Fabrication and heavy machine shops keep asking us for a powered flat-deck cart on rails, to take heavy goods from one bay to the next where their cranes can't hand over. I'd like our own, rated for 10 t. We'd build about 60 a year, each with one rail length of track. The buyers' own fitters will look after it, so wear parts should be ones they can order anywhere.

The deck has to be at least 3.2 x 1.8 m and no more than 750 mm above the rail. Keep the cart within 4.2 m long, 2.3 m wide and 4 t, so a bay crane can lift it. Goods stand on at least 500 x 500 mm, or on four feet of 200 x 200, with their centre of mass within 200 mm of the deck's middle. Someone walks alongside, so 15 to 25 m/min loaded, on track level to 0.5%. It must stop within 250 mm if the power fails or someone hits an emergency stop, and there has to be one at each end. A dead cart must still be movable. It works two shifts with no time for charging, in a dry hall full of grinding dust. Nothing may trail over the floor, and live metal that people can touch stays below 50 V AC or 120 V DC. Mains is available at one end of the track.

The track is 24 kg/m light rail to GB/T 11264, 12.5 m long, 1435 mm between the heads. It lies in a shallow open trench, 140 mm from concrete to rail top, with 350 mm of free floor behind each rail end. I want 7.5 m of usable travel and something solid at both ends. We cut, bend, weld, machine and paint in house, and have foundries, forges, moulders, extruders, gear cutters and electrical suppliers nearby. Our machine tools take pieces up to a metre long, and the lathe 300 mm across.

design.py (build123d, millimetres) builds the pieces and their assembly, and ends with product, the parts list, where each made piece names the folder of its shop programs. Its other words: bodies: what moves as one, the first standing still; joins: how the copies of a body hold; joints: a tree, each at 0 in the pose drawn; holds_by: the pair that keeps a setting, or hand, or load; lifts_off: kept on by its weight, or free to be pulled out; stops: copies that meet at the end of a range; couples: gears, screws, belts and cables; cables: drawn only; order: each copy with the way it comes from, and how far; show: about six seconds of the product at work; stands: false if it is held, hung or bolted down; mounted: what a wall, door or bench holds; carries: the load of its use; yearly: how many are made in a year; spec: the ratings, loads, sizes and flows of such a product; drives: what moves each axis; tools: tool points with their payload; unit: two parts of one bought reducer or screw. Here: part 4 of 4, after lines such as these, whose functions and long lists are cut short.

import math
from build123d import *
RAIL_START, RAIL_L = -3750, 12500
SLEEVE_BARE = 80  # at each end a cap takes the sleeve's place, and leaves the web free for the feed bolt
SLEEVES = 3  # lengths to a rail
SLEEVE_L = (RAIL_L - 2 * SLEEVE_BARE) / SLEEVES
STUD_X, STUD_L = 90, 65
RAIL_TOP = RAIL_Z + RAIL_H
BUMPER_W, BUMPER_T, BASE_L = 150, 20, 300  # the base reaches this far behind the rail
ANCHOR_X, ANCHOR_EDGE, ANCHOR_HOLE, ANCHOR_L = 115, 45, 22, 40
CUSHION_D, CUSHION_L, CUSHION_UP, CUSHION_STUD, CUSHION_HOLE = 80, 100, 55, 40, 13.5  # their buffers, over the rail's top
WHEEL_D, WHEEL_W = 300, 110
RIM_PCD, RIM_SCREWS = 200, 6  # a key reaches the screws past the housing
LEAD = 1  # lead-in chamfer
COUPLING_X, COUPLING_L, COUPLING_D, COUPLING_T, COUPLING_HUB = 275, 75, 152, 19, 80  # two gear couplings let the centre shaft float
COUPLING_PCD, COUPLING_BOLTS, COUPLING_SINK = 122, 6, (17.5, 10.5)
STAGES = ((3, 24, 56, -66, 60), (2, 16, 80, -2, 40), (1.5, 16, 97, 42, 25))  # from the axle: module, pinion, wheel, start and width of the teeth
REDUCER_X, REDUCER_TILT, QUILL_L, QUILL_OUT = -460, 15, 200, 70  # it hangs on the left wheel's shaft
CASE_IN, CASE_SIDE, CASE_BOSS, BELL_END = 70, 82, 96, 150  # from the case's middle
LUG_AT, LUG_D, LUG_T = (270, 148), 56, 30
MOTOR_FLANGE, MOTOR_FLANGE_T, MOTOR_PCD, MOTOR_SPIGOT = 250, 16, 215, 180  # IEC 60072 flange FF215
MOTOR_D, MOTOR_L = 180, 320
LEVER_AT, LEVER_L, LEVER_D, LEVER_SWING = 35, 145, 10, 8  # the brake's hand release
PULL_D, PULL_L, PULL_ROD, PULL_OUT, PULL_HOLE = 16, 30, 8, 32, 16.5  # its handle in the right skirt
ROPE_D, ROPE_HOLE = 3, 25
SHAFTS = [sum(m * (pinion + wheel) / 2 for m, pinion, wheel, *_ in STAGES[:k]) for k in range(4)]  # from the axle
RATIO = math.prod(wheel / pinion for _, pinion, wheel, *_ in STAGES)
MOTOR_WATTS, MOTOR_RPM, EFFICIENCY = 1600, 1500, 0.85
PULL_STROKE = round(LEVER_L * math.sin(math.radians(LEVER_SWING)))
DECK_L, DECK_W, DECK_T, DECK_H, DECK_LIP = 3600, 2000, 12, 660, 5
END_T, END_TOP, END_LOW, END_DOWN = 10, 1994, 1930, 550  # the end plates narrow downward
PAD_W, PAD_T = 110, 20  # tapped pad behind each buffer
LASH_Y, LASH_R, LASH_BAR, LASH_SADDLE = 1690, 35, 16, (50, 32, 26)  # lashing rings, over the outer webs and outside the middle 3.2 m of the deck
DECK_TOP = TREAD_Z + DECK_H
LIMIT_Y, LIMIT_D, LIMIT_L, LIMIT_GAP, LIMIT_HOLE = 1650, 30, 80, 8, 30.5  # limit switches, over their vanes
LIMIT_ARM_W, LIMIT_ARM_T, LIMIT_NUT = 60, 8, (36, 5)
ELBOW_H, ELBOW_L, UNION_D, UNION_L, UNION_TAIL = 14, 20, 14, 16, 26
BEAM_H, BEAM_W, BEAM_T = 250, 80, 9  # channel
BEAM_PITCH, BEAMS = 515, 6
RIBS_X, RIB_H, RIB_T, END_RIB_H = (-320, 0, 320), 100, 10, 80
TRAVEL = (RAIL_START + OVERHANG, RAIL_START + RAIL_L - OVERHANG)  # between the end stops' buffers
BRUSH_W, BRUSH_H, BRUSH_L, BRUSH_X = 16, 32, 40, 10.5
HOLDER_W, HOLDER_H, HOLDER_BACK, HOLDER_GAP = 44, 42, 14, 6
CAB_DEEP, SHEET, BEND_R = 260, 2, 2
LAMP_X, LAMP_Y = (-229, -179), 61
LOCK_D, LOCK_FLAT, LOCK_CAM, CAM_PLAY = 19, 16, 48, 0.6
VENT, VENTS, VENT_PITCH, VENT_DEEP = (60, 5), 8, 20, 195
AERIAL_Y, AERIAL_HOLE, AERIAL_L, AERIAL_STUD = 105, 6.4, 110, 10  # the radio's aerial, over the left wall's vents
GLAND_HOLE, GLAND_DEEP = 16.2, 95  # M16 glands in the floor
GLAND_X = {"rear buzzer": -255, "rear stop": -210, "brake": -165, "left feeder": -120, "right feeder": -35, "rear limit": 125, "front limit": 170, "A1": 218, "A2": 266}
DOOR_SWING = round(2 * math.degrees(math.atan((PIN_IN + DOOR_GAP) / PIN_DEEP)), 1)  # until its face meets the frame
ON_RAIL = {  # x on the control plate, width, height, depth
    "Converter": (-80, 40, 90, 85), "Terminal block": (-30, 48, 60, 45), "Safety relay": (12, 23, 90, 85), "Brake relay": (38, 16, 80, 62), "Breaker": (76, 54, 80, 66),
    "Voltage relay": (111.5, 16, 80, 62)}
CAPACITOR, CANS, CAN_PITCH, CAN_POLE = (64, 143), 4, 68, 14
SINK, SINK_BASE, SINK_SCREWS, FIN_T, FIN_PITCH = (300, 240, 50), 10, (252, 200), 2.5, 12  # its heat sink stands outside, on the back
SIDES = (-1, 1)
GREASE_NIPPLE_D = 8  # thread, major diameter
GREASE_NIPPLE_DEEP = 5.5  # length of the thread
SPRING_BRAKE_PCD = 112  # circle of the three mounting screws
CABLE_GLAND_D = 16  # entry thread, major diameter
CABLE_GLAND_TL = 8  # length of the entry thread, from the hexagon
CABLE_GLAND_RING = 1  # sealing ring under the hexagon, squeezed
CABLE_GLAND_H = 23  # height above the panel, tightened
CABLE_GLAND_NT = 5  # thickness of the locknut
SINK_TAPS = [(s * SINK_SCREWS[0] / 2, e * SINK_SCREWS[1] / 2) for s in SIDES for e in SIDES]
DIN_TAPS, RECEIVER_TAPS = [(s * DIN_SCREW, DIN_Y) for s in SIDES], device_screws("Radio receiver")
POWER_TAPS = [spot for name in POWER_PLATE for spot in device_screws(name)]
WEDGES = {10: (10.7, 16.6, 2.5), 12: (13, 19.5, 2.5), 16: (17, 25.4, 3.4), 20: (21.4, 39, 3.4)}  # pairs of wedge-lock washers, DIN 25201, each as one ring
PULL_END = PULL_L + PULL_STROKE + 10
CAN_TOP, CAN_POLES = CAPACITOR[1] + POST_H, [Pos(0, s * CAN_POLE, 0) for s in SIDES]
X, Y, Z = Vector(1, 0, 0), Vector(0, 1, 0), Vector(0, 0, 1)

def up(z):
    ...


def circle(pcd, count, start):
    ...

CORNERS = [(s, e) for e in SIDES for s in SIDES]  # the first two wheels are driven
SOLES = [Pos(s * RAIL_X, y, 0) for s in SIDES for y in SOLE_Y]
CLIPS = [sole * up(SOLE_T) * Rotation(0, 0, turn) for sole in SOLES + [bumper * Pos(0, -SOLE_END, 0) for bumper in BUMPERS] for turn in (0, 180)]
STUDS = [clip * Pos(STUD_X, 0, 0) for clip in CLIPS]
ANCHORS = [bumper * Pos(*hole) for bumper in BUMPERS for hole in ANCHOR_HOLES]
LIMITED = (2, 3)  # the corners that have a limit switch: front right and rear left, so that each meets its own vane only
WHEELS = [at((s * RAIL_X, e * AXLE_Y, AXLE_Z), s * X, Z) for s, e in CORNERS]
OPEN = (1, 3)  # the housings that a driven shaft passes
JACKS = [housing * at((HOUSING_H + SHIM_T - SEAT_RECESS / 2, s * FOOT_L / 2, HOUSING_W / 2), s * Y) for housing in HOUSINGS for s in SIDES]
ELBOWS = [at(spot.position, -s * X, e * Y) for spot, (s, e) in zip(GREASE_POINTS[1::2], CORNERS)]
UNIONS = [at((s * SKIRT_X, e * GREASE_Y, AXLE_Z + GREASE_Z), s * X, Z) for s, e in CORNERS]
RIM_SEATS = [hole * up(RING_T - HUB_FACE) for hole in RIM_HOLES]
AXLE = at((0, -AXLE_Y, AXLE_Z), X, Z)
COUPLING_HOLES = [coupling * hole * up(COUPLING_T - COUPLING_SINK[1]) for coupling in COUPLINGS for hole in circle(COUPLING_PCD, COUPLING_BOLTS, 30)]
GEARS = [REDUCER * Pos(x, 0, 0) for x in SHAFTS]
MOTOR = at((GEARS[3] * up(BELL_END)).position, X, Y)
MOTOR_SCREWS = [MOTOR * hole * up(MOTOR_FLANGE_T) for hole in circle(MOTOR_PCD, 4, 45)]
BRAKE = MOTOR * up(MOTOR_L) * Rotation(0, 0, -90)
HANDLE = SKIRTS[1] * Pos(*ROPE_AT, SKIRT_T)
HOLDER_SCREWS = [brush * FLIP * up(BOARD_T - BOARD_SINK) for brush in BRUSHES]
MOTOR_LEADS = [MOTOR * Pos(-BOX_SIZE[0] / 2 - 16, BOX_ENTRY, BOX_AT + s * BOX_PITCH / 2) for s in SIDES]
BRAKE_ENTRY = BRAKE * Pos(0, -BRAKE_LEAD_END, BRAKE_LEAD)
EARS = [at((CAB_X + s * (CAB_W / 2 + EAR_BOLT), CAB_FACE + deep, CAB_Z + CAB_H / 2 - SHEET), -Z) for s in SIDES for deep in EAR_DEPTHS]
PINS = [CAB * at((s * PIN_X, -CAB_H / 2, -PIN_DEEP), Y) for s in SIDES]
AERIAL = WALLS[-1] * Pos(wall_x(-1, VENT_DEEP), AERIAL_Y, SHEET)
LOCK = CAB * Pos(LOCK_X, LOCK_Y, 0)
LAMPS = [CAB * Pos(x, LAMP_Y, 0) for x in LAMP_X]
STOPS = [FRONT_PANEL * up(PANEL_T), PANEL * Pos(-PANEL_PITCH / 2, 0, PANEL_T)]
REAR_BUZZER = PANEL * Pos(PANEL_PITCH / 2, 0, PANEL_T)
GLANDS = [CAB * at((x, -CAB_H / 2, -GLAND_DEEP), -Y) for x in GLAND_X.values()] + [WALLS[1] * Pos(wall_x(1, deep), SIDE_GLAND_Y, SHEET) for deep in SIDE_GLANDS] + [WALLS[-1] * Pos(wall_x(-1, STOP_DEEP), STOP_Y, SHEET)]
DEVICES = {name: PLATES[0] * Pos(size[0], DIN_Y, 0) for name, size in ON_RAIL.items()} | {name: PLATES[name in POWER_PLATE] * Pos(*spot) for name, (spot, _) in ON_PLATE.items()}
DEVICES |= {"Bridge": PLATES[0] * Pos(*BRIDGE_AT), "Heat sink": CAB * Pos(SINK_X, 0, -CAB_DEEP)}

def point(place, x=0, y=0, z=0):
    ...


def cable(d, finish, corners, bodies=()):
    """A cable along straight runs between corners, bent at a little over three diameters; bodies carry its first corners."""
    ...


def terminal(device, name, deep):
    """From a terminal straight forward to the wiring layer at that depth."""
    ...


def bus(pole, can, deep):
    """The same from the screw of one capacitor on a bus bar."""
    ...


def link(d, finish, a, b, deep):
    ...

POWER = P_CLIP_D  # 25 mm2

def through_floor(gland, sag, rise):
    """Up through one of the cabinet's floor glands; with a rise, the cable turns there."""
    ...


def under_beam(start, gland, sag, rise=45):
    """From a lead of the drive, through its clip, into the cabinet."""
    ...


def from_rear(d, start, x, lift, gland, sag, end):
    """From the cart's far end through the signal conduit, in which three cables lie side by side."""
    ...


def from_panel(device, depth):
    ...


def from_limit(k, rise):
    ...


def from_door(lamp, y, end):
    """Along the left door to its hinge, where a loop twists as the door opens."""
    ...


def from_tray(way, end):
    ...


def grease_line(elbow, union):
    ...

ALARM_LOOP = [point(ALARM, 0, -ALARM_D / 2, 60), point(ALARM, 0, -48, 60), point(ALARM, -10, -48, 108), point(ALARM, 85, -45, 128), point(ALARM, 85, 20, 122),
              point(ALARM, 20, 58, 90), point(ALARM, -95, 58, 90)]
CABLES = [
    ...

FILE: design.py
    cable(POWER, "red rubber", bus("+", 1, 50) + terminal("Main contactor", "1", 50)[::-1]),
    cable(POWER, "blue rubber", bus("-", 2, 50) + terminal("Controller", "B-", 50)[::-1]),
    link(POWER, "red rubber", ("Main contactor", "2"), ("Controller", "B+"), 125),
    link(POWER, "red rubber", ("Controller", "M+"), ("Reversing contactor", "1"), 125),
    link(POWER, "blue rubber", ("Controller", "M-"), ("Reversing contactor", "2"), 105),
    *(cable(POWER, "black rubber", under_beam(lead.position, pole, sag, 0) + terminal("Reversing contactor", pole, GLAND_DEEP)[::-1]) for lead, pole, sag in zip(MOTOR_LEADS, ("A1", "A2"), (84, 72))),
    cable(POWER, "grey plastic", under_beam(BRAKE_ENTRY.position, "brake", 96) + terminal("Brake relay", "out", GLAND_DEEP - 12)[::-1]),
    link(4, "red plastic", ("Bridge", "+"), ("Converter", "in +"), 118),
    link(4, "blue plastic", ("Bridge", "-"), ("Converter", "in -"), 124),
    link(4, "blue plastic", ("Converter", "out"), ("Terminal block", "in"), 130),
    link(4, "blue plastic", ("Terminal block", "relay"), ("Safety relay", "24 V"), 132),
    link(4, "blue plastic", ("Terminal block", "receiver"), ("Radio receiver", "24 V"), 160),
    link(4, "blue plastic", ("Safety relay", "contactor"), ("Main contactor", "coil"), 100),
    link(4, "blue plastic", ("Safety relay", "brake"), ("Brake relay", "24 V"), 134),
    link(4, "blue plastic", ("Brake relay", "alarm"), ("Terminal block", "travel"), 126),
    link(4, "blue plastic", ("Controller", "brake"), ("Brake relay", "coil"), 112),
    link(4, "grey plastic", ("Radio receiver", "stop and start"), ("Safety relay", "remote"), 132),
    cable(3, "black plastic", [point(AERIAL, z=-AERIAL_STUD), point(AERIAL, z=-35), point(AERIAL, z=-35) - 83 * Y, *terminal("Radio receiver", "aerial", VENT_DEEP - 83)[::-1]]),
    link(4, "grey plastic", ("Radio receiver", "throttle"), ("Controller", "throttle"), 150),
    link(4, "grey plastic", ("Radio receiver", "direction"), ("Controller", "direction"), 144),
    link(4, "grey plastic", ("Bridge", "heat"), ("Controller", "heat"), 138),
    link(4, "blue plastic", ("Controller", "coils"), ("Reversing contactor", "coils"), 140),
    link(4, "grey plastic", ("Bridge", "~2"), ("Voltage relay", "rails"), 155),
    link(4, "blue plastic", ("Voltage relay", "stop"), ("Safety relay", "rails"), 110),
    cable(5, "yellow plastic", [point(STOPS[0], z=-47), point(STOPS[0], z=-80), point(GLANDS[-1], z=CABLE_GLAND_H + 40), point(GLANDS[-1], z=-25), *terminal("Safety relay", "front", 80)[::-1]]),
    from_rear(6, from_panel(STOPS[1], 47), 3.1, 1.7, "rear stop", 108, ("Safety relay", "rear", GLAND_DEEP)),
    from_rear(6, from_panel(REAR_BUZZER, 42), -3.1, 1.7, "rear buzzer", 118, ("Terminal block", "rear", GLAND_DEEP)),
    from_rear(5, from_limit(1, 300), 0, -3.4, "rear limit", 108, ("Controller", "rear limit", GLAND_DEEP + 15)),
    cable(5, "grey plastic", from_limit(0, 22) + through_floor("front limit", 110, 25) + terminal("Controller", "front limit", GLAND_DEEP + 15)[::-1]),
    from_door(LAMPS[0], LAMP_Y + 10, ("Terminal block", "lamp")),
    from_door(LAMPS[1], LAMP_Y + 25, ("Terminal block", "buzzer")),
    from_tray(ALARM_LOOP, ("Terminal block", "alarm")),
    cable(ROPE_D, "steel", [point(BRAKE, 0, LEVER_L, LEVER_AT), point(HANDLE, z=-PULL_END)], ["release lever", "release handle"]),  # wire rope of the hand release
    *map(grease_line, ELBOWS, UNIONS),  # polyamide tube 6 x 1.5
]


# ================================================================ Pieces

YELLOW, PRIMER, GREY = "#dda422 paint", "#2e2f31 paint", "#b8b8b2 paint"


def made(material, finish, *names, **words):
    return {name: {"folder": name.lower().replace(" ", "_"), "material": material, "finish": finish, **words} for name in names}


def bought(what, material, finish, grams, **words):
    return {"bought": what, "material": material, "finish": finish, "grams": grams, **words}


def thread(male, d, pitch, start, end):
    return {"male": male, "d": d, "pitch": pitch, "from": list(start), "to": list(end)}


def axial(male, d, pitch, z0, z1):
    return [thread(male, d, pitch, (0, 0, z0), (0, 0, z1))]


def tapped(d, pitch, places, z0, z1):
    return [thread(False, d, pitch, point(p, z=z0), point(p, z=z1)) for p in places]


S235, S355, LAMINATE = "mild steel S235", "structural steel S355", "phenolic laminate"
REDUCER_NAME = "shaft-mounted helical reducer, three stages, 70.7:1, 1400 N m, hollow output 55, input IEC 100 B5"
MOTOR_NAME = "permanent-magnet DC traction motor 36 V 1.6 kW 1500 rpm 55 A, flange FF215, fan cooled"
BRAKE_NAME = "spring-applied brake 16 N m, 24 V, bore 20, 128 x 48.4, with hand release lever"
RELEASE_NAME = "panel pull control M16 x 1.5 with T-handle and 3 mm wire rope, 20 stroke"
COUPLING_NAME = "gear coupling 1900 N m, one half rigid and one flexible, 1.5 degrees, bores 50 H7, shrouded screws"
UNION_NAME = "bulkhead grease union M14 x 1.5, M8 x 1 to 6 mm tube, with its nut"
LIMIT_NAME = "inductive limit switch M30 x 1.5, 15 mm, 24 V, NC, with two nuts and cable"
BEARING_NAME = "spherical roller bearing 22215, 75 x 130 x 31"
COLLECTOR_NAME = "current collector 80 A with two sprung copper-graphite brushes 16 x 32 x 40"
STOP_NAME = "emergency stop button 22 mm, 40 mm head, twist release, 2 NC"
LOCK_NAME = "cabinet cam lock M19 with oblong escutcheon, cam 48, 2 keys"
GLAND_NAME = "cable gland M16 x 1.5, cable 4.5 to 10 mm, nylon, IP68"
P_CLIP_NAME = "P-clip 10 mm, band 12 wide, rubber-lined steel, M5"
CAP_NAME = "push-on axle cap 6 mm, domed, steel"
PENDANT_NAME = "radio pendant 433 MHz with four keys, a stop button and exchangeable cells"
ALARM_NAME = "sound and light alarm 24 V 3 W, stud M8"
BRIDGE_NAME = "half-controlled bridge rectifier 150 A 400 V with soft start and 90 C thermal switch, on its 0.37 K/W heat sink"
# Screws that have neither a lock washer nor a lock nut are set with thread glue, but for the feed bolts.
STANDARD = {"Clip nut": "ISO7040 M16", "Pad screw": "ISO4017 M8x25", "Stop buffer nut": "ISO7040 M12", "Washer M20": "ISO7089 M20", "Anchor nut": "ISO4032 M20",
            "Jack screw": "ISO4017 M10x45", "Jack nut": "ISO4035 M10", "Sink screw": "ISO7045 M5x10", "Bus screw": "ISO7045 M5x10",
            "Feed bolt": "ISO4017 M12x30", "Feed nut": "ISO4032 M12", "Clip screw": "ISO7045 M5x8", "Rivet": "RIVET 3x11", "Panel screw": "ISO7045 M5x10",
            "Washer M8": "ISO7089 M8", "Washer M10": "ISO7089 M10", "Guard bolt": "ISO4017 M16x30",
            "Holder screw": "ISO4762 M6x20", "Washer M6": "ISO7089 M6", "Board bolt": "ISO4017 M10x35", "Rim screw": "ISO4762 M12x80", "Cover bolt": "ISO4017 M10x30", "Housing bolt": "ISO4017 M20x60",
            "Coupling bolt": "ISO4762 M10x25", "Motor screw": "ISO4762 M12x35", "Brake screw": "ISO4762 M6x60", "Arm bolt": "ISO4017 M16x70",
            "Cabinet bolt": "ISO4017 M8x12", "Alarm nut": "ISO4032 M8", "Aerial nut": "ISO4032 M6", "Standoff": "STANDOFF M5x10", "Plate screw": "ISO7045 M5x12", "Device screw": "ISO7045 M5x10",
            "Rail screw": "ISO7045 M5x6"}

PIECES = {
    **made(S235, "#35302c paint", "Sole plate", "Stop gusset", "Limit vane"),
    **made(S355, "#35302c paint", "Stop base", "Stop face"),
    **made("PP", "#cfcbc0 plastic", "Rail pad"),
    **made("HDPE", "#cfcbc0 plastic", "Rail sleeve", "Rail cap"),
    **made(S355, YELLOW, "Deck"),
    **made(S235, YELLOW, "Front plate", "Rear plate", "Skirt", "Handle skirt", "Lifting ring", "Derailment guard"),
    **made(S355, PRIMER, "Girder web", "Girder flange", "Housing seat", "Rail sweep"),
    **made(S235, PRIMER, "Buffer pad", "Diaphragm", "Bulkhead", "Cross beam", "Deck rib", "End rib", "Outrigger", "Cabinet hanger", "Power conduit", "Signal conduit", "Cable bar", "Torque bracket", "Torque arm",
           "Limit arm"),
    **made("aluminium 5052-H32", "#26262a paint", "Nameplate"),
    **made(LAMINATE, "#b5a04a plastic", "Collector board", "Insulating washer", "Insulating sleeve", "Insulating bush"),
    **made("alloy steel 42CrMo4", "steel", "Wheel rim", "Geared shaft", "Driven shaft", "Idle shaft", "Centre shaft"),
    **made("steel C45", "blackened steel", "Wheel hub"),
    **made("copper", "copper", "Bus bar"),
    **made("steel C45", "steel", "Wheel spacer"),
    **made(S235, "zinc steel", "Clamp ring", "Control plate", "Power plate"),
    **made("ductile iron", "#4a4f55 paint", "Bearing housing", "Blind cover", "Open cover"),
    **made("steel DC01", GREY, "Cabinet shell", "Cabinet floor", "Left wall", "Right wall", "Door frame", "Tray", "Tray end", "Left door", "Right door", "Rear panel", "Front panel", "Pendant pocket"),
    **made(S235, GREY, "Door post", "Hinge knuckle"),
    **made("stainless steel 304", "stainless steel", "Housing shim"),
    **made("bolt steel 23MnB4", "zinc steel", "Hinge pin"),
    **{name: {"bought": size} for name, size in STANDARD.items()},
    **{f"Lock washer M{d}": bought(f"wedge-lock washer pair M{d}, DIN 25201, {bore} x {outside} x {t}", "hardened steel", "zinc steel", round(0.006 * (outside ** 2 - bore ** 2) * t, 1))
       for d, (bore, outside, t) in WEDGES.items()},
    "Rail": bought("light rail 24 kg/m GB/T 11264, 12.5 m, drilled for a feed bolt", "rail steel", "#3d322c steel", 306000),
    "Clip stud": bought("drawn-arc weld stud M16 x 65, ISO 13918", S235, "blackened steel", 97, threads=axial(True, 16, 2, 10, STUD_L)),
    "Rail clip": bought("insulating rail clip for 24 kg/m rail, slotted", "PA6-GF30", "black plastic", 160),
    "Square washer": bought("square washer 45 x 4 for M16", S235, "zinc steel", 56),
    "Anchor stud": bought("resin anchor stud M20, 170 deep", S235, "zinc steel", 120, threads=axial(True, 20, 2.5, 0, ANCHOR_L)),  # its length in the concrete is left out
    "Stop buffer": bought("cellular polyurethane crane buffer 80 x 100, 0.9 kJ, 31 kN, stud M12", "polyurethane on a steel plate", "black plastic", 480,
                          threads=axial(True, 12, 1.75, 0, -CUSHION_STUD)),
    "Limit switch": bought(LIMIT_NAME, "brass, nickel-plated", "nickel", 190, threads=axial(True, LIMIT_D, 1.5, LEAD, LIMIT_L - LEAD)),
    "Limit nut": bought(LIMIT_NAME, "brass, nickel-plated", "nickel", 17, threads=axial(False, LIMIT_D, 1.5, 0, LIMIT_NUT[1])),
    "Buffer": bought("polyurethane crane buffer 100 x 60, stud M16", "polyurethane on a steel plate", "#b5182f plastic", 620, threads=axial(True, 16, 2, 0, -END_T - PAD_T)),
    "Lashing ring": bought("weld-on lashing ring 50 kN, folding, bar 16", S355, YELLOW, 620),
    "Cable clip": bought(P_CLIP_NAME, "zinc steel", "zinc steel", 4.9),
    "Cable clip liner": bought(P_CLIP_NAME, "rubber", "black rubber", 0.9, flexible=True),
    "Grommet": bought("rubber grommet for a 25 mm hole in 12 mm plate, bore 12", "rubber", "black rubber", 8, flexible=True),
    "Brush holder": bought(COLLECTOR_NAME, "brass", "brass", 640, threads=tapped(6, 1, [Pos(s * BRUSH_X, 0, 0) for s in SIDES], 0, HOLDER_BACK - 2)),
    "Brush": bought(COLLECTOR_NAME, "copper graphite", "#4a3d38 graphite", 90),
    "Brush spring": bought(COLLECTOR_NAME, "stainless spring steel 301", "stainless steel", 4),
    "Wheel key": bought("parallel key DIN6885 A 22 x 14 x 70, steel C45", "steel C45", "bright steel", 158),
    "Coupling key": bought("parallel key DIN6885 A 14 x 9 x 63, steel C45", "steel C45", "bright steel", 59),
    "Reducer key": bought("parallel key DIN6885 A 16 x 10 x 140, steel C45", "steel C45", "bright steel", 171),
    "Housing seal": bought("rotary shaft seal 90 x 110 x 12, type A, nbr", "rubber", "black rubber", 80),
    "Cover seal": bought("rotary shaft seal 70 x 90 x 10, type A, nbr", "rubber", "black rubber", 55),
    "Bearing outer ring": bought(BEARING_NAME, "bearing steel 100Cr6", "ground steel", 620),
    "Bearing inner ring": bought(BEARING_NAME, "bearing steel 100Cr6", "ground steel", 1080),
    "Bearing circlip": bought("shaft circlip DIN 471 75 x 2.5, groove 72 x 2.65", "spring steel", "blackened spring steel", 25, flexible=True),
    "Reducer circlip": bought("shaft circlip DIN 471 55 x 2, groove 52 x 2.15", "spring steel", "blackened spring steel", 11, flexible=True),
    "Grease nipple": bought("grease nipple M8x1, DIN 71412 A, straight", "zinc steel", "zinc steel", 4.4, threads=axial(True, GREASE_NIPPLE_D, 1, -GREASE_NIPPLE_DEEP, 0)),
    "Grease elbow": bought("swivel elbow for grease, M8 x 1 to 6 mm tube", "zinc steel", "zinc steel", 26, threads=axial(True, GREASE_NIPPLE_D, 1, -GREASE_NIPPLE_DEEP, 0)),
    "Grease union": bought(UNION_NAME, "zinc steel", "zinc steel", 48, threads=axial(True, UNION_D, 1.5, 0, UNION_L) + axial(False, GREASE_NIPPLE_D, 1, UNION_L, UNION_L - 8)),
    "Union nut": bought(UNION_NAME, "zinc steel", "zinc steel", 6, threads=axial(False, UNION_D, 1.5, 0, 5)),
    "Coupling half": bought(COUPLING_NAME, "steel C45", "blackened steel", 3650, threads=tapped(10, 1.5, circle(COUPLING_PCD, COUPLING_BOLTS, 30), 0, -COUPLING_T)),
    "Coupling sleeve": bought(COUPLING_NAME, "steel C45", "blackened steel", 2500),
    "Coupling hub": bought(COUPLING_NAME, "alloy steel 42CrMo4", "blackened steel", 1160),
    "Reducer case": bought(REDUCER_NAME, "cast iron", PRIMER, 43000, threads=tapped(16, 2, [Pos(*LUG_AT)], -LUG_T / 2, LUG_T / 2)
                           + tapped(12, 1.75, [Pos(SHAFTS[3], 0, 0) * p for p in circle(MOTOR_PCD, 4, 45 - REDUCER_TILT)], BELL_END, BELL_END - 18)),
    "Reducer output": bought(REDUCER_NAME, "case-hardening steel 16MnCr5", "ground steel", 10900),
    "Reducer second shaft": bought(REDUCER_NAME, "case-hardening steel 16MnCr5", "ground steel", 8900),
    "Reducer first shaft": bought(REDUCER_NAME, "case-hardening steel 16MnCr5", "ground steel", 4600),
    "Reducer input": bought(REDUCER_NAME, "case-hardening steel 16MnCr5", "ground steel", 520),
    "Reducer output bearing": bought(REDUCER_NAME, "bearing steel 100Cr6", "steel", 600),
    "Reducer shaft bearing": bought(REDUCER_NAME, "bearing steel 100Cr6", "steel", 370),
    "Motor stator": bought(MOTOR_NAME, "steel", "#3c4a5c paint", 35000, threads=tapped(6, 1, circle(SPRING_BRAKE_PCD, 3, 0), MOTOR_L, MOTOR_L - 16)),
    "Motor rotor": bought(MOTOR_NAME, "steel and copper", "copper", 17500),
    "Motor fan": bought(MOTOR_NAME, "PA6-GF30", "black plastic", 120),
    "Motor cowl": bought(MOTOR_NAME, "steel DC01", "#3c4a5c paint", 950),
    "Brake body": bought(BRAKE_NAME, S235, "zinc steel", 1718),
    "Brake plate": bought(BRAKE_NAME, S235, "nitrided grey steel", 626),
    "Brake disc": bought(BRAKE_NAME, "steel hub, aluminium disc with linings", "black linings", 255),
    "Brake leads": bought(BRAKE_NAME, "copper wire in silicone", "red silicone", 0.39),
    "Release lever": bought(BRAKE_NAME, S235, "zinc steel", 140),
    "Release guide": bought(RELEASE_NAME, "zinc steel", "zinc steel", 48, threads=axial(True, PULL_D, 1.5, 0, -PULL_L)),
    "Release handle": bought(RELEASE_NAME, "zinc steel, with a PA6 grip", "black plastic", 60),
    "Release nut": bought(RELEASE_NAME, "zinc steel", "zinc steel", 14, threads=axial(False, PULL_D, 1.5, 0, 6)),
    "Rubber bush": bought("rubber-metal bush 16 x 50 x 40/48", "steel with bonded rubber", "black rubber", 330),
    "Hinge cap washer": bought(CAP_NAME, "spring steel", "zinc steel", 0.23),
    "Hinge cap": bought(CAP_NAME, "zinc steel", "chrome", 0.9),
    "Aerial": bought("stub aerial 433 MHz, 110 long, with M6 panel stud and coaxial lead", "brass in a TPE sheath", "black plastic", 18, threads=axial(True, 6, 1, 0, -AERIAL_STUD)),
    "Conduit grommet": bought("push-in end grommet for 20 mm conduit, bore 14, soft TPE", "TPE", "black rubber", 2, flexible=True),
    "Lock body": bought(LOCK_NAME, "zinc die-cast", "chrome", 70, threads=axial(True, LOCK_D, 1, 0, -20)),
    "Lock nut": bought(LOCK_NAME, "zinc steel", "zinc steel", 3, threads=axial(False, LOCK_D, 1, 0, -3)),
    "Lock plug": bought(LOCK_NAME, "zinc die-cast, with a zinc steel cam", "zinc steel", 36),
    "Lock key": bought(LOCK_NAME, "brass, nickel-plated", "nickel", 14),
    "Legend plate": bought("legend plate for 22 mm panel devices", "ABS", "#4a2a2c plastic", 2),
    "Power lamp": bought("signal lamp 22 mm, LED, 24 V AC/DC, red, screw terminals", "PC", "#b5182f plastic", 17, threads=axial(True, 22, 1.5, 0, -27)),
    "Buzzer": bought("flashing buzzer 22 mm, 24 V 0.5 W, red, screw terminals", "PC", "#96404a plastic", 20, threads=axial(True, 22, 1.5, 0, -27)),
    "Ring nut": bought("fixing ring M22 x 1.5", "PA6", "black plastic", 2, threads=axial(False, 22, 1.5, 0, -5)),
    "Stop button body": bought(STOP_NAME, "PA6", "light grey plastic", 14, threads=axial(True, 22, 1.5, -0.5, -13)),
    "Stop button head": bought(STOP_NAME, "PA6", "#b5182f plastic", 14),
    "Stop button contacts": bought(STOP_NAME, "PA6", "grey plastic", 28),
    "Gland": bought(GLAND_NAME, "pa6", "light grey", 3.3, threads=axial(True, CABLE_GLAND_D, 1.5, CABLE_GLAND_RING, CABLE_GLAND_RING - CABLE_GLAND_TL)),
    "Gland seal": bought(GLAND_NAME, "rubber", "black", 1),
    "Gland dome": bought(GLAND_NAME, "pa6", "light grey", 2.1),
    "Gland nut": bought(GLAND_NAME, "pa6", "light grey", 1.3, threads=axial(False, CABLE_GLAND_D, 1.5, -SHEET, -SHEET - CABLE_GLAND_NT)),
    "Pendant": bought(PENDANT_NAME, "ABS", "#c4805c plastic", 200),
    "Pendant stop": bought(PENDANT_NAME, "PA6", "#8c1c1c plastic", 10),
    "Alarm base": bought(ALARM_NAME, "ABS", "black plastic", 130, threads=axial(True, 8, 1.25, 0, -SHEET - 9)),
    "Alarm lens": bought(ALARM_NAME, "PC", "#5e2234 plastic", 40),
    "DIN rail": bought("top-hat rail 35 x 7.5, EN 60715, 240 long", "zinc steel", "zinc steel", 80),
    "Converter": bought("DC-DC converter 18-75 V to 24 V 5 A, with input fuse, for DIN rail", "aluminium", "aluminium", 510),
    "Terminal block": bought("distribution terminal block 24 V, 2 x 8 ways in two groups, for DIN rail", "PA6", "grey plastic", 110),
    "Safety relay": bought("safety relay 24 V, two channels, manual restart, for DIN rail", "PC", "yellow plastic", 190),
    "Brake relay": bought("two-pole relay 24 V 8 A with varistor, for DIN rail", "PC", "blue plastic", 70),
    "Voltage relay": bought("voltage relay 36 V AC, two contacts that open within 0.1 s of its loss, for DIN rail", "PC", "grey plastic", 70),
    "Breaker": bought("two-pole circuit breaker 125 A, curve C, for DIN rail", "PA6", "white plastic", 400),
    "Radio receiver": bought("radio remote receiver 24 V, 433 MHz, with throttle and direction outputs, and stop contacts that open when the signal is lost", "ABS", "orange plastic", 420),
    "Heat sink": bought(BRIDGE_NAME, "aluminium 6063-T6", "aluminium", 3560, threads=tapped(5, 0.8, [Pos(*tap) for tap in SINK_TAPS], 0, -SINK_BASE)),
    "Bridge": bought(BRIDGE_NAME, "PBT", "black plastic", 330),
    "Capacitor": bought("electrolytic capacitor 47000 uF 80 V, 22 A ripple, with screw terminals and clamp", "aluminium", "blue plastic", 660, threads=tapped(5, 0.8, CAN_POLES, CAN_TOP, CAPACITOR[1])),
    "Main contactor": bought("DC contactor 48 V 200 A, coil 24 V 12 W", "PBT", "black plastic", 620),
    "Reversing contactor": bought("DC reversing contactor 48 V 200 A, coils 24 V 12 W", "PBT", "black plastic", 1250),
    "Controller": bought("PWM traction controller 24-48 V, 80 A, 200 A peak, with limit and thermal inputs, brake output, and reverser outputs interlocked with standstill", "aluminium", "#303338 paint", 1100),
}


# ================================================================ Bodies, joins and order of assembly

def n(name, *numbers):
    return [f"{name}-{k}" for k in numbers]


def run(name, count, batch=1):
    """The copies of one batch, where each batch has count of them."""
    return n(name, *range(count * (batch - 1) + 1, count * batch + 1))


def one(*names):
    return [f"{name}-1" for name in names]


def shaft_of(k):
    return ("Geared shaft-1", "Driven shaft-1", "Idle shaft-1", "Idle shaft-2")[k - 1]


def cover_of(h):
    return f"Open cover-{OPEN.index(h - 1) + 1}" if h - 1 in OPEN else f"Blind cover-{h - sum(k < h for k in OPEN)}"


def wheel_set(k):
    """All that turns with wheel k."""
    return [shaft_of(k), *(f"{name}-{k}" for name in ("Wheel rim", "Wheel hub", "Insulating sleeve", "Clamp ring", "Wheel key", "Wheel spacer")), *run("Insulating washer", 2, k),
            *run("Insulating bush", RIM_SCREWS, k), *run("Lock washer M12", RIM_SCREWS, k), *run("Rim screw", RIM_SCREWS, k), *run("Bearing inner ring", 2, k), *run("Bearing circlip", 2, k)]


COUNTS = {"Deck": 1, "Front plate": 1, "Rear plate": 1, "Skirt": 1, "Handle skirt": 1, "Lifting ring": 4, "Buffer pad": 4, "Girder web": 4, "Girder flange": 2, "Diaphragm": 8, "Bulkhead": 4, "Cross beam": BEAMS,
          "Deck rib": len(RIBS_X) * BEAMS, "End rib": 1, "Outrigger": 2 * BEAMS, "Housing seat": 8, "Cabinet hanger": 2, "Power conduit": 2, "Signal conduit": 1, "Torque bracket": 1, "Cable bar": 1, "Cable clip": 5, "Cable clip liner": 5,
          "Clip screw": 5, "Grommet": 2, "Conduit grommet": 6, "Washer M6": 10, "Buffer": 4, "Nameplate": 1, "Rivet": 4, "Rear panel": 1, "Front panel": 1, "Panel screw": 8, "Lashing ring": 4, "Derailment guard": 4, "Lock washer M16": 10, "Guard bolt": 8, "Collector board": 4,
          "Brush holder": 4, "Brush": 8, "Brush spring": 8, "Holder screw": 8, "Washer M10": 8, "Board bolt": 8, "Bearing housing": 8, "Housing seal": 8, "Bearing outer ring": 8, "Blind cover": 6,
          "Open cover": 2, "Cover seal": 2, "Cover bolt": 32, "Grease nipple": 8, "Lock washer M10": 32, "Housing shim": 8, "Lock washer M20": 16, "Housing bolt": 16, "Reducer output bearing": 2, "Reducer shaft bearing": 6, "Motor screw": 4,
          "Brake screw": 3, "Rubber bush": 2, "Arm bolt": 2, "Washer M8": 4, "Cabinet bolt": 4, "Hinge pin": 2, "Hinge knuckle": 4, "Hinge cap washer": 2, "Hinge cap": 2, "Aerial": 1, "Aerial nut": 1, "Stop button body": 2, "Stop button contacts": 2,
          "Rail sweep": 4, "Limit arm": 2, "Limit switch": 2, "Limit nut": 4, "Jack screw": len(JACKS), "Jack nut": len(JACKS), "Grease elbow": 4, "Grease union": 4, "Union nut": 4,
          "Capacitor": CANS, "Bus bar": 2, "Bus screw": 2 * CANS, "Sink screw": len(SINK_TAPS),
          **dict.fromkeys(("Gland", "Gland seal", "Gland dome", "Gland nut"), len(GLANDS)), "Standoff": 8, "Plate screw": 8, "Rail screw": 2, "Device screw": len(RECEIVER_TAPS + POWER_TAPS)}  # of the copies that ride on the frame


def every(*names):
    return [copy for name in names for copy in run(name, COUNTS[name])]


MOTOR_WASHERS = n("Lock washer M12", *range(len(RIM_SEATS) + 1, len(RIM_SEATS + MOTOR_SCREWS) + 1))
BODIES = {
    "track": [],
    "cart": every(*COUNTS) + MOTOR_WASHERS + n("Buzzer", 2) + n("Ring nut", 3, 4, 5) + one(
        "Reducer case", "Motor stator", "Motor cowl", "Brake body", "Brake plate", "Brake leads", "Torque arm", "Cabinet shell", "Cabinet floor", "Left wall", "Right wall", "Door frame", "Door post", "Tray", "Tray end",
        "Pendant pocket", "Pendant", "Pendant stop", "Alarm base", "Alarm lens", "Alarm nut", "Control plate", "Power plate", "DIN rail", "Release guide", "Release nut", *(name for name in DEVICES if name not in COUNTS)),
    "driven axle": wheel_set(1) + wheel_set(2) + one("Centre shaft", "Reducer key", "Reducer circlip", "Reducer output") + run("Coupling key", 4) + run("Coupling half", 2)
                   + run("Coupling sleeve", 2) + run("Coupling hub", 2) + run("Coupling bolt", 2 * COUPLING_BOLTS),
    "left idle wheel": wheel_set(3),
    "right idle wheel": wheel_set(4),
    "second shaft": one("Reducer second shaft"),
    "first shaft": one("Reducer first shaft"),
    "rotor": one("Motor rotor", "Motor fan", "Brake disc", "Reducer input"),
    "release lever": one("Release lever"),
    "release handle": one("Release handle"),
    "left door": one("Left door", "Power lamp", "Buzzer") + n("Legend plate", 1, 2) + n("Ring nut", 1, 2),
    "right door": one("Right door", "Lock body", "Lock nut"),
    "lock": one("Lock plug", "Lock key"),
    "front stop button": n("Stop button head", 1),
    "rear stop button": n("Stop button head", 2),
}


def sleeve_under(spot):
    return f"Rail sleeve-{1 + SLEEVES * (spot.X > 0) + int((spot.Y - RAIL_START - SLEEVE_BARE) / SLEEVE_L)}"


def joined(how, firsts, seconds):
    return [[a, b, how] for a in firsts for b in seconds]


def paired(how, firsts, seconds):
    return [[a, b, how] for a, b in zip(firsts, seconds)]


BOTH_SKIRTS = one("Skirt", "Handle skirt")
JOINS = [
    # MAG fillet welds of the frame. Diaphragms and bulkheads are welded to the inner web while the girder lies open, and outriggers to the outer web
    # before the skirt goes on; the outer web and the skirt are then welded to their tabs from outside. The deck bears on these plates.
    *joined("weld", every("Deck"), every("Girder web", "Cross beam", "Deck rib", "End rib", "Cabinet hanger", "Torque bracket", "Front plate", "Rear plate", "Lashing ring") + BOTH_SKIRTS),
    *(join for g in (1, 2) for join in joined("weld", run("Girder web", 2, g), [*run("Diaphragm", 4, g), *n("Bulkhead", g, g + 2), *n("Rail sweep", g, g + 2), *n("Girder flange", g)])),
    *paired("weld", every("Limit arm"), n("Girder web", 4, 2)),
    *(join for g in (1, 2) for join in joined("weld", n("Bulkhead", g, g + 2), n("Power conduit", g) + n("Girder flange", g))),
    *(join for g in (1, 2) for join in joined("weld", run("Outrigger", BEAMS, g), n("Girder web", 2 * g - 1) + [BOTH_SKIRTS[g - 1]])),
    *joined("weld", every("Cross beam"), n("Girder web", 2, 4)),
    *(join for k in range(1, BEAMS + 1) for join in joined("weld", run("Deck rib", len(RIBS_X), k), n("Cross beam", k) + (n("Cross beam", k + 1) if k < BEAMS else every("Rear plate")))),
    *joined("weld", every("Signal conduit"), n("Cross beam", 1, BEAMS)),
    *joined("weld", every("Cabinet hanger", "End rib"), one("Cross beam", "Front plate")),
    *joined("weld", every("Front plate", "Rear plate"), every("Girder web") + BOTH_SKIRTS),
    *paired("weld", every("Housing seat"), every("Girder web") * 2),
    *paired("weld", every("Lifting ring"), BOTH_SKIRTS * 2),
    *paired("weld", every("Buffer pad"), one("Front plate", "Front plate", "Rear plate", "Rear plate")),
    *joined("weld", one("Cable bar"), one("Cross beam")),
    # MAG fillet welds of the end stops
    *(join for a, b in (("Stop face", "Stop base"), ("Stop gusset", "Stop base"), ("Stop gusset", "Stop face")) for join in paired("weld", run(a, 4), run(b, 4))),
    *paired("weld", run("Limit vane", 2), n("Stop base", *LIMITED)),
    # stud welds
    *(join for k, plate in enumerate(run("Sole plate", len(SOLES)) + run("Stop base", 4), 1) for join in joined("weld", run("Clip stud", 2, k), [plate])),
    # TIG seams of the cabinet
    *joined("weld", one("Cabinet shell", "Cabinet floor"), one("Left wall", "Right wall", "Door frame", "Door post")),
    *joined("weld", one("Cabinet shell"), one("Cabinet floor")),
    *joined("weld", one("Door frame"), one("Left wall", "Right wall")),
    *joined("weld", one("Door frame"), every("Hinge knuckle")),
    *paired("weld", every("Hinge knuckle"), one("Left wall", "Left wall", "Right wall", "Right wall")),
    *joined("weld", one("Tray"), one("Right wall", "Tray end", "Pendant pocket")),
    *joined("press", every("Standoff"), one("Cabinet shell")),  # their heads clinch into the sheet
    *joined("snap", one(*ON_RAIL), one("DIN rail")),
    *paired("snap", run("Rail cap", 4), n("Rail", 1, 2) * 2),
    *([f"Rail clip-{k}", sleeve_under(clip.position), "clamp"] for k, clip in enumerate(CLIPS, 1)),
    *joined("rests", one("Pendant"), one("Pendant pocket")),
    *paired("press", run("Wheel hub", 4), map(shaft_of, range(1, 5))),
    *(join for k in range(1, 5) for join in joined("press", run("Bearing inner ring", 2, k), [shaft_of(k)])),
    *paired("press", every("Housing seal"), every("Bearing housing")),
    *paired("press", every("Cover seal"), every("Open cover")),
    *paired("press", run("Coupling half", 2), map(shaft_of, (1, 2))),
    *joined("press", run("Coupling hub", 2), one("Centre shaft")),
    *joined("press", one("Reducer input"), one("Motor rotor")),  # the motor's shaft slides in and is keyed
    *paired("press", every("Hinge cap washer"), every("Hinge pin")),  # its teeth bite into the pin
    *paired("press", every("Conduit grommet"), n("Power conduit", 1, 1, 2, 2) + n("Signal conduit", 1, 1)),
    *joined("press", every("Rubber bush"), one("Torque arm")),
]


def put(copies, way=None, travel=0):
    return {"put": copies, "from": list(way), "travel": travel} if way else {"put": copies}


def lead(copies, *moves):
    """A step with several straight moves, from the place outward."""
    return {"put": copies, "path": [list(move) for move in moves]}

def group(name, *steps):
    return {"group": name, "steps": list(steps)}


def bearing_steps(h, way):
    """Housing h, with its bearing in it, is pressed on its shaft by the inner ring; then come circlip, cover and grease point."""
    cover, k = f"@cover {h}" if h - 1 in OPEN else cover_of(h), (h + 1) // 2
    far = 400 if h - 1 in OPEN else 90
    return [put([f"@housing {h}"], way, far), put(n("Bearing circlip", h), way, far), put([cover], way, far), put(run("Lock washer M10", 4, h), way, 20),
            put(run("Cover bolt", 4, h), way, 40), put(n("Grease nipple" if h % 2 else "Grease elbow", k), way, 20)]


def drive_steps():
    """Reducer and motor go on the left wheel's shaft."""
    return [put(one("Reducer key"), Z, 30),
            put(one("Reducer case", "Reducer output", "Reducer second shaft", "Reducer first shaft", "Reducer input") + every("Reducer output bearing", "Reducer shaft bearing"), X, 320),
            put(one("Reducer circlip"), X, 100), lead(["@brake motor"], 70 * X, 400 * Y),
            *(step for batch in (MOTOR_WASHERS, every("Motor screw")) for step in (lead(batch[:2], 50 * X, 200 * Z), lead(batch[2:], 50 * X, -200 * Z)))]


def wheel_groups(k):
    out = CORNERS[k - 1][0] * X
    sides = ((2 * k - 1, out), (2 * k, -out))
    return [
        group(f"wheel {k}", put(n("Wheel hub", k)), put(n("Insulating washer", 2 * k - 1), out, 80), put(n("Insulating sleeve", k), out, 80), put(n("Wheel rim", k), out, 110),
              put(run("Insulating bush", RIM_SCREWS, k), out, 80), put(n("Insulating washer", 2 * k), out, 50), put(n("Clamp ring", k), out, 50),
              put(run("Lock washer M12", RIM_SCREWS, k), out, 30), put(run("Rim screw", RIM_SCREWS, k), out, 100)),
        *(group(f"housing {h}", put(n("Bearing housing", h)), put(n("Housing seal", h), -way, 20), put(n("Bearing outer ring", h) + n("Bearing inner ring", h), way, 60)) for h, way in sides),
        *(group(f"cover {h}", put([cover_of(h)]), put(n("Cover seal", k), way, 20)) for h, way in sides if h - 1 in OPEN),
        group(f"wheel set {k}", put([shaft_of(k)]), put(n("Wheel key", k), Z, 30), put([f"@wheel {k}"], out, 190), put(n("Wheel spacer", k), out, 90),
              *(step for h, way in sides for step in bearing_steps(h, way)), *(drive_steps() if k == 1 else []),
              *([put(n("Coupling key", 2 * k - 1), Z, 30), put(n("Coupling half", k), -out, 90)] if k < 3 else [])),
    ]


def coupling_step(k, hole):
    return lead(n("Coupling bolt", k), point(hole, z=100) - hole.position, point(hole, x=30) - hole.position, -400 * Z)


def stop_group(k):
    vane = [put(n("Limit vane", LIMITED.index(k) + 1), Z, 220)] if k in LIMITED else []
    return group(f"end stop {k}", put(n("Stop base", k)), put(n("Stop face", k), Z, 40), put(n("Stop gusset", k), Z, 220), *vane)


def buffer_steps(k):
    """Pad and buffer go on an end stop once the rail lies on it."""
    away = CORNERS[k - 1][1] * Y
    return [put(n("Rail pad", k), Z, 220), lead(n("Washer M8", len(EARS) + 2 * k - 1, len(EARS) + 2 * k), -10 * away, 200 * Z), lead(run("Pad screw", 2, k), -30 * away, 200 * Z),
            lead(n("Stop buffer", k), -50 * away, 100 * Z), lead(n("Stop buffer nut", k), 30 * away, 100 * Z)]


def girder_group(g):
    """A girder is built lying on its inner web."""
    out, ends = SIDES[g - 1] * X, (g, g + 2)
    return group(f"girder {g}", put(n("Girder web", 2 * g)), put(run("Diaphragm", 4, g) + n("Bulkhead", *ends) + n("Rail sweep", *ends), out, 30), put(n("Power conduit", g), Y, 2900),
                 put(n("Girder web", 2 * g - 1), out, 40), put(n("Girder flange", g), -Z, 100), put(run("Housing seat", 2, g) + run("Housing seat", 2, g + 2), -Z, 300),
                 put(n("Limit arm", 3 - g), -out, 30), put(run("Outrigger", BEAMS, g), out, 30))


def door_steps(k, door):
    return [put(n("Washer M6", len(HOLDER_SCREWS) + k), -Y, 50), put([door], -Y, 70), put(n("Hinge pin", k), -Z, 300), put(n("Hinge cap washer", k) + n("Hinge cap", k), Z, 20)]


def glands(*numbers):
    return [copy for name in ("Gland", "Gland seal", "Gland dome") for copy in n(name, *numbers)]


def collector_group(k):
    way = CORNERS[k - 1][1] * Y
    return group(f"collector {k}", put(n("Collector board", k)), put(n("Brush holder", k) + run("Brush spring", 2, k) + run("Brush", 2, k), way, 30),
                 put(run("Washer M6", 2, k), -way, 20), put(run("Holder screw", 2, k), -way, 40))


IN_FLOOR, IN_WALL = range(1, len(GLAND_X) + 1), range(len(GLAND_X) + 1, len(GLANDS))  # the last gland is in the left wall
ORDER = [
    *(group(f"rail {k}", put(n("Rail", k)), *(put([sleeve], Y, RAIL_L - j * SLEEVE_L) for j, sleeve in enumerate(run("Rail sleeve", SLEEVES, k))),
            put(n("Rail cap", k), -Y, 100), put(n("Rail cap", k + 2), Y, 100)) for k in (1, 2)),
    *(stop_group(k) for k in range(1, 5)),
    group("track", put(run("Sole plate", len(SOLES)) + run("Anchor stud", len(ANCHORS))), *(put([f"@end stop {k}"], Z, 250) for k in range(1, 5)),
          put(run("Washer M20", len(ANCHORS)), Z, 220), put(run("Anchor nut", len(ANCHORS)), Z, 220), put(run("Clip stud", len(STUDS)), Z, 220), put(["@rail 1"], Z, 220), put(["@rail 2"], Z, 220),
          put(run("Rail clip", len(STUDS)), Z, 220), put(run("Square washer", len(STUDS)), Z, 220), put(run("Clip nut", len(STUDS)), Z, 220),
          lead(n("Feed bolt", 1, 2), 60 * X, 200 * Z), lead(n("Feed nut", 1, 2), -35 * X, 200 * Z), *(step for k in range(1, 5) for step in buffer_steps(k))),
    *(group(name, put(one(piece)), put(run("Buffer pad", 2, k), way, 40)) for k, name, piece, way in ((1, "front end", "Front plate", Y), (2, "rear end", "Rear plate", -Y))),
    *(group(f"skirt {k}", put([BOTH_SKIRTS[k - 1]]), put(n("Lifting ring", k, k + 2), s * X, 40)) for k, s in zip((1, 2), SIDES)),
    *(girder_group(g) for g in (1, 2)),
    # The frame is built upside down on its deck.
    group("frame", put(every("Deck")), *(step for k in range(1, BEAMS + 1) for step in (put(n("Cross beam", k), -Z, 600), lead(run("Deck rib", len(RIBS_X), k), BEAM_W * Y, -600 * Z))),
          put(["@girder 1"], -X, 400), put(["@girder 2"], X, 400),
          put(every("Signal conduit"), Y, 3150), put(every("Cabinet hanger", "End rib", "Torque bracket"), -Z, 600), put(every("Cable bar"), -Z, 350), put(["@front end"], -Y, 100), put(["@rear end"], Y, 100),
          put(["@skirt 1"], -X, 100), put(["@skirt 2"], X, 100), put(every("Lashing ring"), Z, 40)),
    *(collector_group(k) for k in range(1, 5)),
    group("brake motor", put(one("Motor stator", "Motor rotor")), put(one("Brake body", "Brake plate", "Brake disc", "Brake leads", "Release lever"), X, 100), put(every("Brake screw"), X, 80),
          put(one("Motor fan"), X, 40), put(one("Motor cowl"), X, 130)),
    *(step for k in range(1, 5) for step in wheel_groups(k)),
    group("centre shaft", put(one("Centre shaft")), put(n("Coupling key", 2, 4), Z, 30), *(put(n("Coupling sleeve", k) + n("Coupling hub", k), s * X, 95) for k, s in zip((1, 2), SIDES))),
    group("torque arm", put(one("Torque arm")), put(every("Rubber bush"), X, 50)),
    group("control plate", put(one("Control plate")), put(one("DIN rail", "Radio receiver"), -Y, 30), put(every("Rail screw") + n("Device screw", 1, 2), -Y, 70), put(one(*ON_RAIL), -Y, 30)),
    group("power plate", put(one("Power plate")), put(every("Capacitor") + one("Main contactor", "Controller", "Reversing contactor"), -Y, 30), put(every("Device screw")[len(RECEIVER_TAPS):], -Y, 180),
          put(every("Bus bar"), -Y, 20), put(every("Bus screw"), -Y, 30)),
    group("left door", put(one("Left door")), put(n("Legend plate", 1, 2), -Y, 20), put(one("Power lamp", "Buzzer"), -Y, 60), put(n("Ring nut", 1, 2), Y, 55)),
    group("right door", put(one("Right door")), put(one("Lock body"), -Y, 40), put(one("Lock nut"), Y, 35), put(one("Lock plug"), Y, 45), put(one("Lock key"), -Y, 30)),
    group("cabinet", put(one("Cabinet shell")), put(one("Cabinet floor"), -Z, 40), put(one("Door post"), -Y, 40), put(one("Left wall"), -X, 40), put(one("Right wall"), X, 40),
          put(every("Hinge knuckle"), -Y, 40), put(one("Door frame"), -Y, 40), put(one("Tray"), X, 40), put(one("Tray end"), X, 40), put(one("Pendant pocket"), Z, 120), put(every("Standoff"), Y, 25),
          put(one("Heat sink", "Bridge"), Y, 60), put(every("Sink screw"), -Y, 280), put(one("Aerial"), -X, 30), lead(one("Aerial nut"), 40 * X, -250 * Y), put(["@control plate"], -Y, 280), put(["@power plate"], -Y, 280), put(every("Plate screw"), -Y, 270),
          put(glands(*IN_FLOOR), -Z, 25), lead(n("Gland nut", *IN_FLOOR), 40 * Z, -150 * Y), lead(glands(*IN_WALL), 12 * X, 35 * Z, 25 * X, 100 * Z), lead(n("Gland nut", *IN_WALL), -30 * X, -200 * Y),
          put(glands(len(GLANDS)), -X, 30), lead(n("Gland nut", len(GLANDS)), 30 * X, -200 * Y),
          *door_steps(1, "@left door"), *door_steps(2, "@right door"),
          put(one("Alarm base", "Alarm lens"), Z, 120), put(one("Alarm nut"), -Z, 25), put(one("Pendant", "Pendant stop"), Z, 120)),
    group("front panel", put(one("Front panel")), put(n("Stop button body", 1) + n("Stop button head", 1), -Y, 60), put(n("Ring nut", 3), Y, 55), put(n("Stop button contacts", 1), Y, 25)),
    group("rear panel", put(one("Rear panel")), put(n("Stop button body", 2) + n("Stop button head", 2) + n("Buzzer", 2), Y, 60), put(n("Ring nut", 4, 5), -Y, 55), put(n("Stop button contacts", 2), -Y, 25)),
    group("cart", put(["@frame"]), put(n("Grommet", 1), X, 30), put(n("Grommet", 2), -X, 30), *(lead(every("Conduit grommet")[k::2], BEAM_W * e * Y, -500 * Z) for k, e in enumerate(SIDES)),
          put(every("Cable clip", "Cable clip liner"), -Z, 30), put(every("Clip screw"), -Z, 30),
          *(lead(n("Limit nut", 2 * k - 1), 10 * Z, 60 * s * X, -300 * Z) for k, s in zip((1, 2), SIDES)), put(every("Limit switch"), -Z, 120), put(n("Limit nut", 2, 4), -Z, 80),
          *(step for k, (s, _) in enumerate(CORNERS, 1) for step in (lead(n("Grease union", k), -30 * s * X, -150 * Z), put(n("Union nut", k), s * X, 40), put(n("Grease nipple", k + 4), s * X, 40))),
          put(one("Release guide", "Release handle"), X, 100), lead(one("Release nut"), -60 * X, -200 * Z),
          put(every("Housing shim"), -Z, 250), *(put([f"@wheel set {k}"], -Z, 400) for k in range(1, 5)), put(every("Lock washer M20"), -Z, 250), put(every("Housing bolt"), -Z, 250),
          # The jack screws set all four wheels square and in line before the housings' bolts are drawn tight.
          *(lead(n(name, k), point(jack, z=reach) - jack.position, -300 * Z) for name, reach in (("Jack nut", 5), ("Jack screw", 36)) for k, jack in enumerate(JACKS, 1)),
          put(["@centre shaft"], -Z, 300), *(coupling_step(k, hole) for k, hole in enumerate(COUPLING_HOLES, 1)),
          *(step for k, (s, e) in enumerate(CORNERS, 1) for step in (put([f"@collector {k}"], s * X, 320), lead(run("Washer M10", 2, k), 10 * e * Y, 250 * s * X), lead(run("Board bolt", 2, k), 40 * e * Y, 250 * s * X))),
          lead(["@torque arm"], 10 * X, 60 * Z, 235 * Y, -760 * Z), *(lead(copies, 120 * X, -105 * Y, -700 * Z) for copies in (n("Lock washer M16", 9, 10), every("Arm bolt"))),
          put(every("Derailment guard"), -Z, 60), put(run("Lock washer M16", 8), -Z, 120), put(every("Guard bolt"), -Z, 140),
          lead(["@cabinet"], 50 * Y, -500 * Z), put(every("Washer M8"), -Z, 480), put(every("Cabinet bolt"), -Z, 480),
          put(n("Buffer", 1, 2), -Y, 50), put(n("Buffer", 3, 4), Y, 50), put(one("Nameplate"), -Y, 30), put(every("Rivet"), -Y, 30), put(["@rear panel"], Y, 70), put(run("Panel screw", 4), Y, 30),
          put(["@front panel"], -Y, 70), put(run("Panel screw", 4, 2), -Y, 30)),
    put(["@track"]),
    put(["@cart"], Z, 300),
]


def hinge(name, place, on="cart", moves=None, axis=X, **words):
    return {"name": name, "type": "hinge", "on": on, "moves": moves or name, "at": list(place.position), "axis": list(axis), **words}


PULL = MOTOR_WATTS / (MOTOR_RPM * math.pi / 30) * RATIO * EFFICIENCY / (WHEEL_D / 2000)  # N at the rail
SPEED = MOTOR_RPM / 60 / RATIO * math.pi * WHEEL_D  # mm a second: 20 m/min
PAYLOAD, CART_KG, TRACK_KG = 10000, 3200, 880

product = {
    "name": "Rail-guided transfer cart, 10 t, fed through its rails",
    "yearly": 60,
    "pieces": PIECES,
    "bodies": BODIES,
    "joins": JOINS,
    "joints": [
        {"name": "travel", "type": "slide", "on": "track", "moves": "cart", "at": [0, 0, RAIL_TOP], "axis": [0, 1, 0], "range": list(TRAVEL), "lifts_off": True},
        hinge("driven axle", AXLE), hinge("left idle wheel", WHEELS[2]), hinge("right idle wheel", WHEELS[3]),
        hinge("second shaft", GEARS[1]), hinge("first shaft", GEARS[2]), hinge("rotor", MOTOR),
        # Each door swings freely while it is unlocked; the lock's cam holds the right door, and that holds the left.
        hinge("left door", PINS[0], axis=-Z, range=[0, DOOR_SWING], after={"right door": 90}, holds_by="hand"),
        hinge("right door", PINS[1], axis=Z, range=[0, DOOR_SWING], holds_by="hand"),
        hinge("release lever", BRAKE * up(LEVER_AT), axis=-Z, range=[0, LEVER_SWING]),
        # The brake's springs draw lever and handle back when the hand lets go.
        {"name": "release handle", "type": "slide", "on": "cart", "moves": "release handle", "at": list(HANDLE.position), "axis": list(X), "range": [0, PULL_STROKE], "holds_by": "hand"},
        hinge("lock", LOCK, "right door", axis=Y, range=[0, 90], holds_by=one("Lock plug", "Lock body")),
        *({"name": name, "type": "slide", "on": "cart", "moves": name, "at": list(place.position), "axis": list(way), "range": [0, 5], "holds_by": n("Stop button head", k) + n("Stop button body", k)}
          for k, name, place, way in ((1, "front stop button", STOPS[0], Y), (2, "rear stop button", STOPS[1], -Y))),
    ],
    "stops": [
        {"joint": "travel", "at": TRAVEL[0], "between": ["Rail sweep-1", "Stop buffer-1"]},
        {"joint": "travel", "at": TRAVEL[1], "between": ["Rail sweep-3", "Stop buffer-3"]},
        {"joint": "release handle", "at": 0, "between": one("Release handle", "Release guide")},
        {"joint": "release handle", "at": PULL_STROKE, "between": one("Release handle", "Release guide")},
        {"joint": "left door", "at": 0, "between": one("Left door", "Door post")},
        {"joint": "left door", "at": DOOR_SWING, "between": one("Left door", "Door frame")},
        {"joint": "right door", "at": 0, "between": one("Right door", "Left door")},
        {"joint": "right door", "at": DOOR_SWING, "between": one("Right door", "Door frame")},
    ],
    "couples": [  # the cart's weight presses the wheels on the rails
        {"follows": "driven axle", "drive": "travel", "between": ["Wheel rim-1", "Rail-1"], "friction": True},
        {"follows": "left idle wheel", "drive": "travel", "between": ["Wheel rim-3", "Rail-1"], "friction": True},
        {"follows": "right idle wheel", "drive": "travel", "between": ["Wheel rim-4", "Rail-2"], "friction": True},
        {"follows": "release lever", "drive": "release handle", "ratio": LEVER_SWING / PULL_STROKE, "cable": True},
        *({"follows": follows, "drive": drive, "ratio": -wheel / pinion, "between": one(*between), "unit": True} for (_, pinion, wheel, *_), follows, drive, between in zip(
            STAGES, ("second shaft", "first shaft", "rotor"), ("driven axle", "second shaft", "first shaft"),
            (("Reducer second shaft", "Reducer output"), ("Reducer first shaft", "Reducer second shaft"), ("Reducer input", "Reducer first shaft")))),
    ],
    "drives": [{"joint": "travel", "by": one("Motor stator", "Motor rotor"), "rated": round(PULL), "peak": round(2 * PULL), "speed": round(SPEED), "brake": True}],
    "tools": [{"on": "Deck-1", "at": [0, 0, DECK_TOP], "payload_kg": PAYLOAD}],
    "carries": [{"on": one("Deck"), "newtons": round(9.81 * PAYLOAD)}],  # spread over 500 x 500 or more, or on four feet of 200 x 200
    "cables": CABLES,
    "order": ORDER,
    "show": [{"move": {"lock": 90}, "light": True, "seconds": 0.4}, {"move": {"travel": 2450}, "seconds": 7.4, "steady": True}],
    "stands": False,
    "mounted": run("Sole plate", len(SOLES)) + run("Anchor stud", len(ANCHORS)),  # the plates are levelled and grouted into the trench floor; the sole plates' anchors are left out
    "spec": {"size": [RAIL_L + 2 * BASE_L, DECK_W, round(DECK_TOP + LASH_SADDLE[2])], "grams": 1000 * (CART_KG + TRACK_KG), "volts": 36, "watts": 2000,
             "loads": [{"on": "Deck-1", "newtons": round(9.81 * PAYLOAD), "way": [0, 0, -1]}]},
}
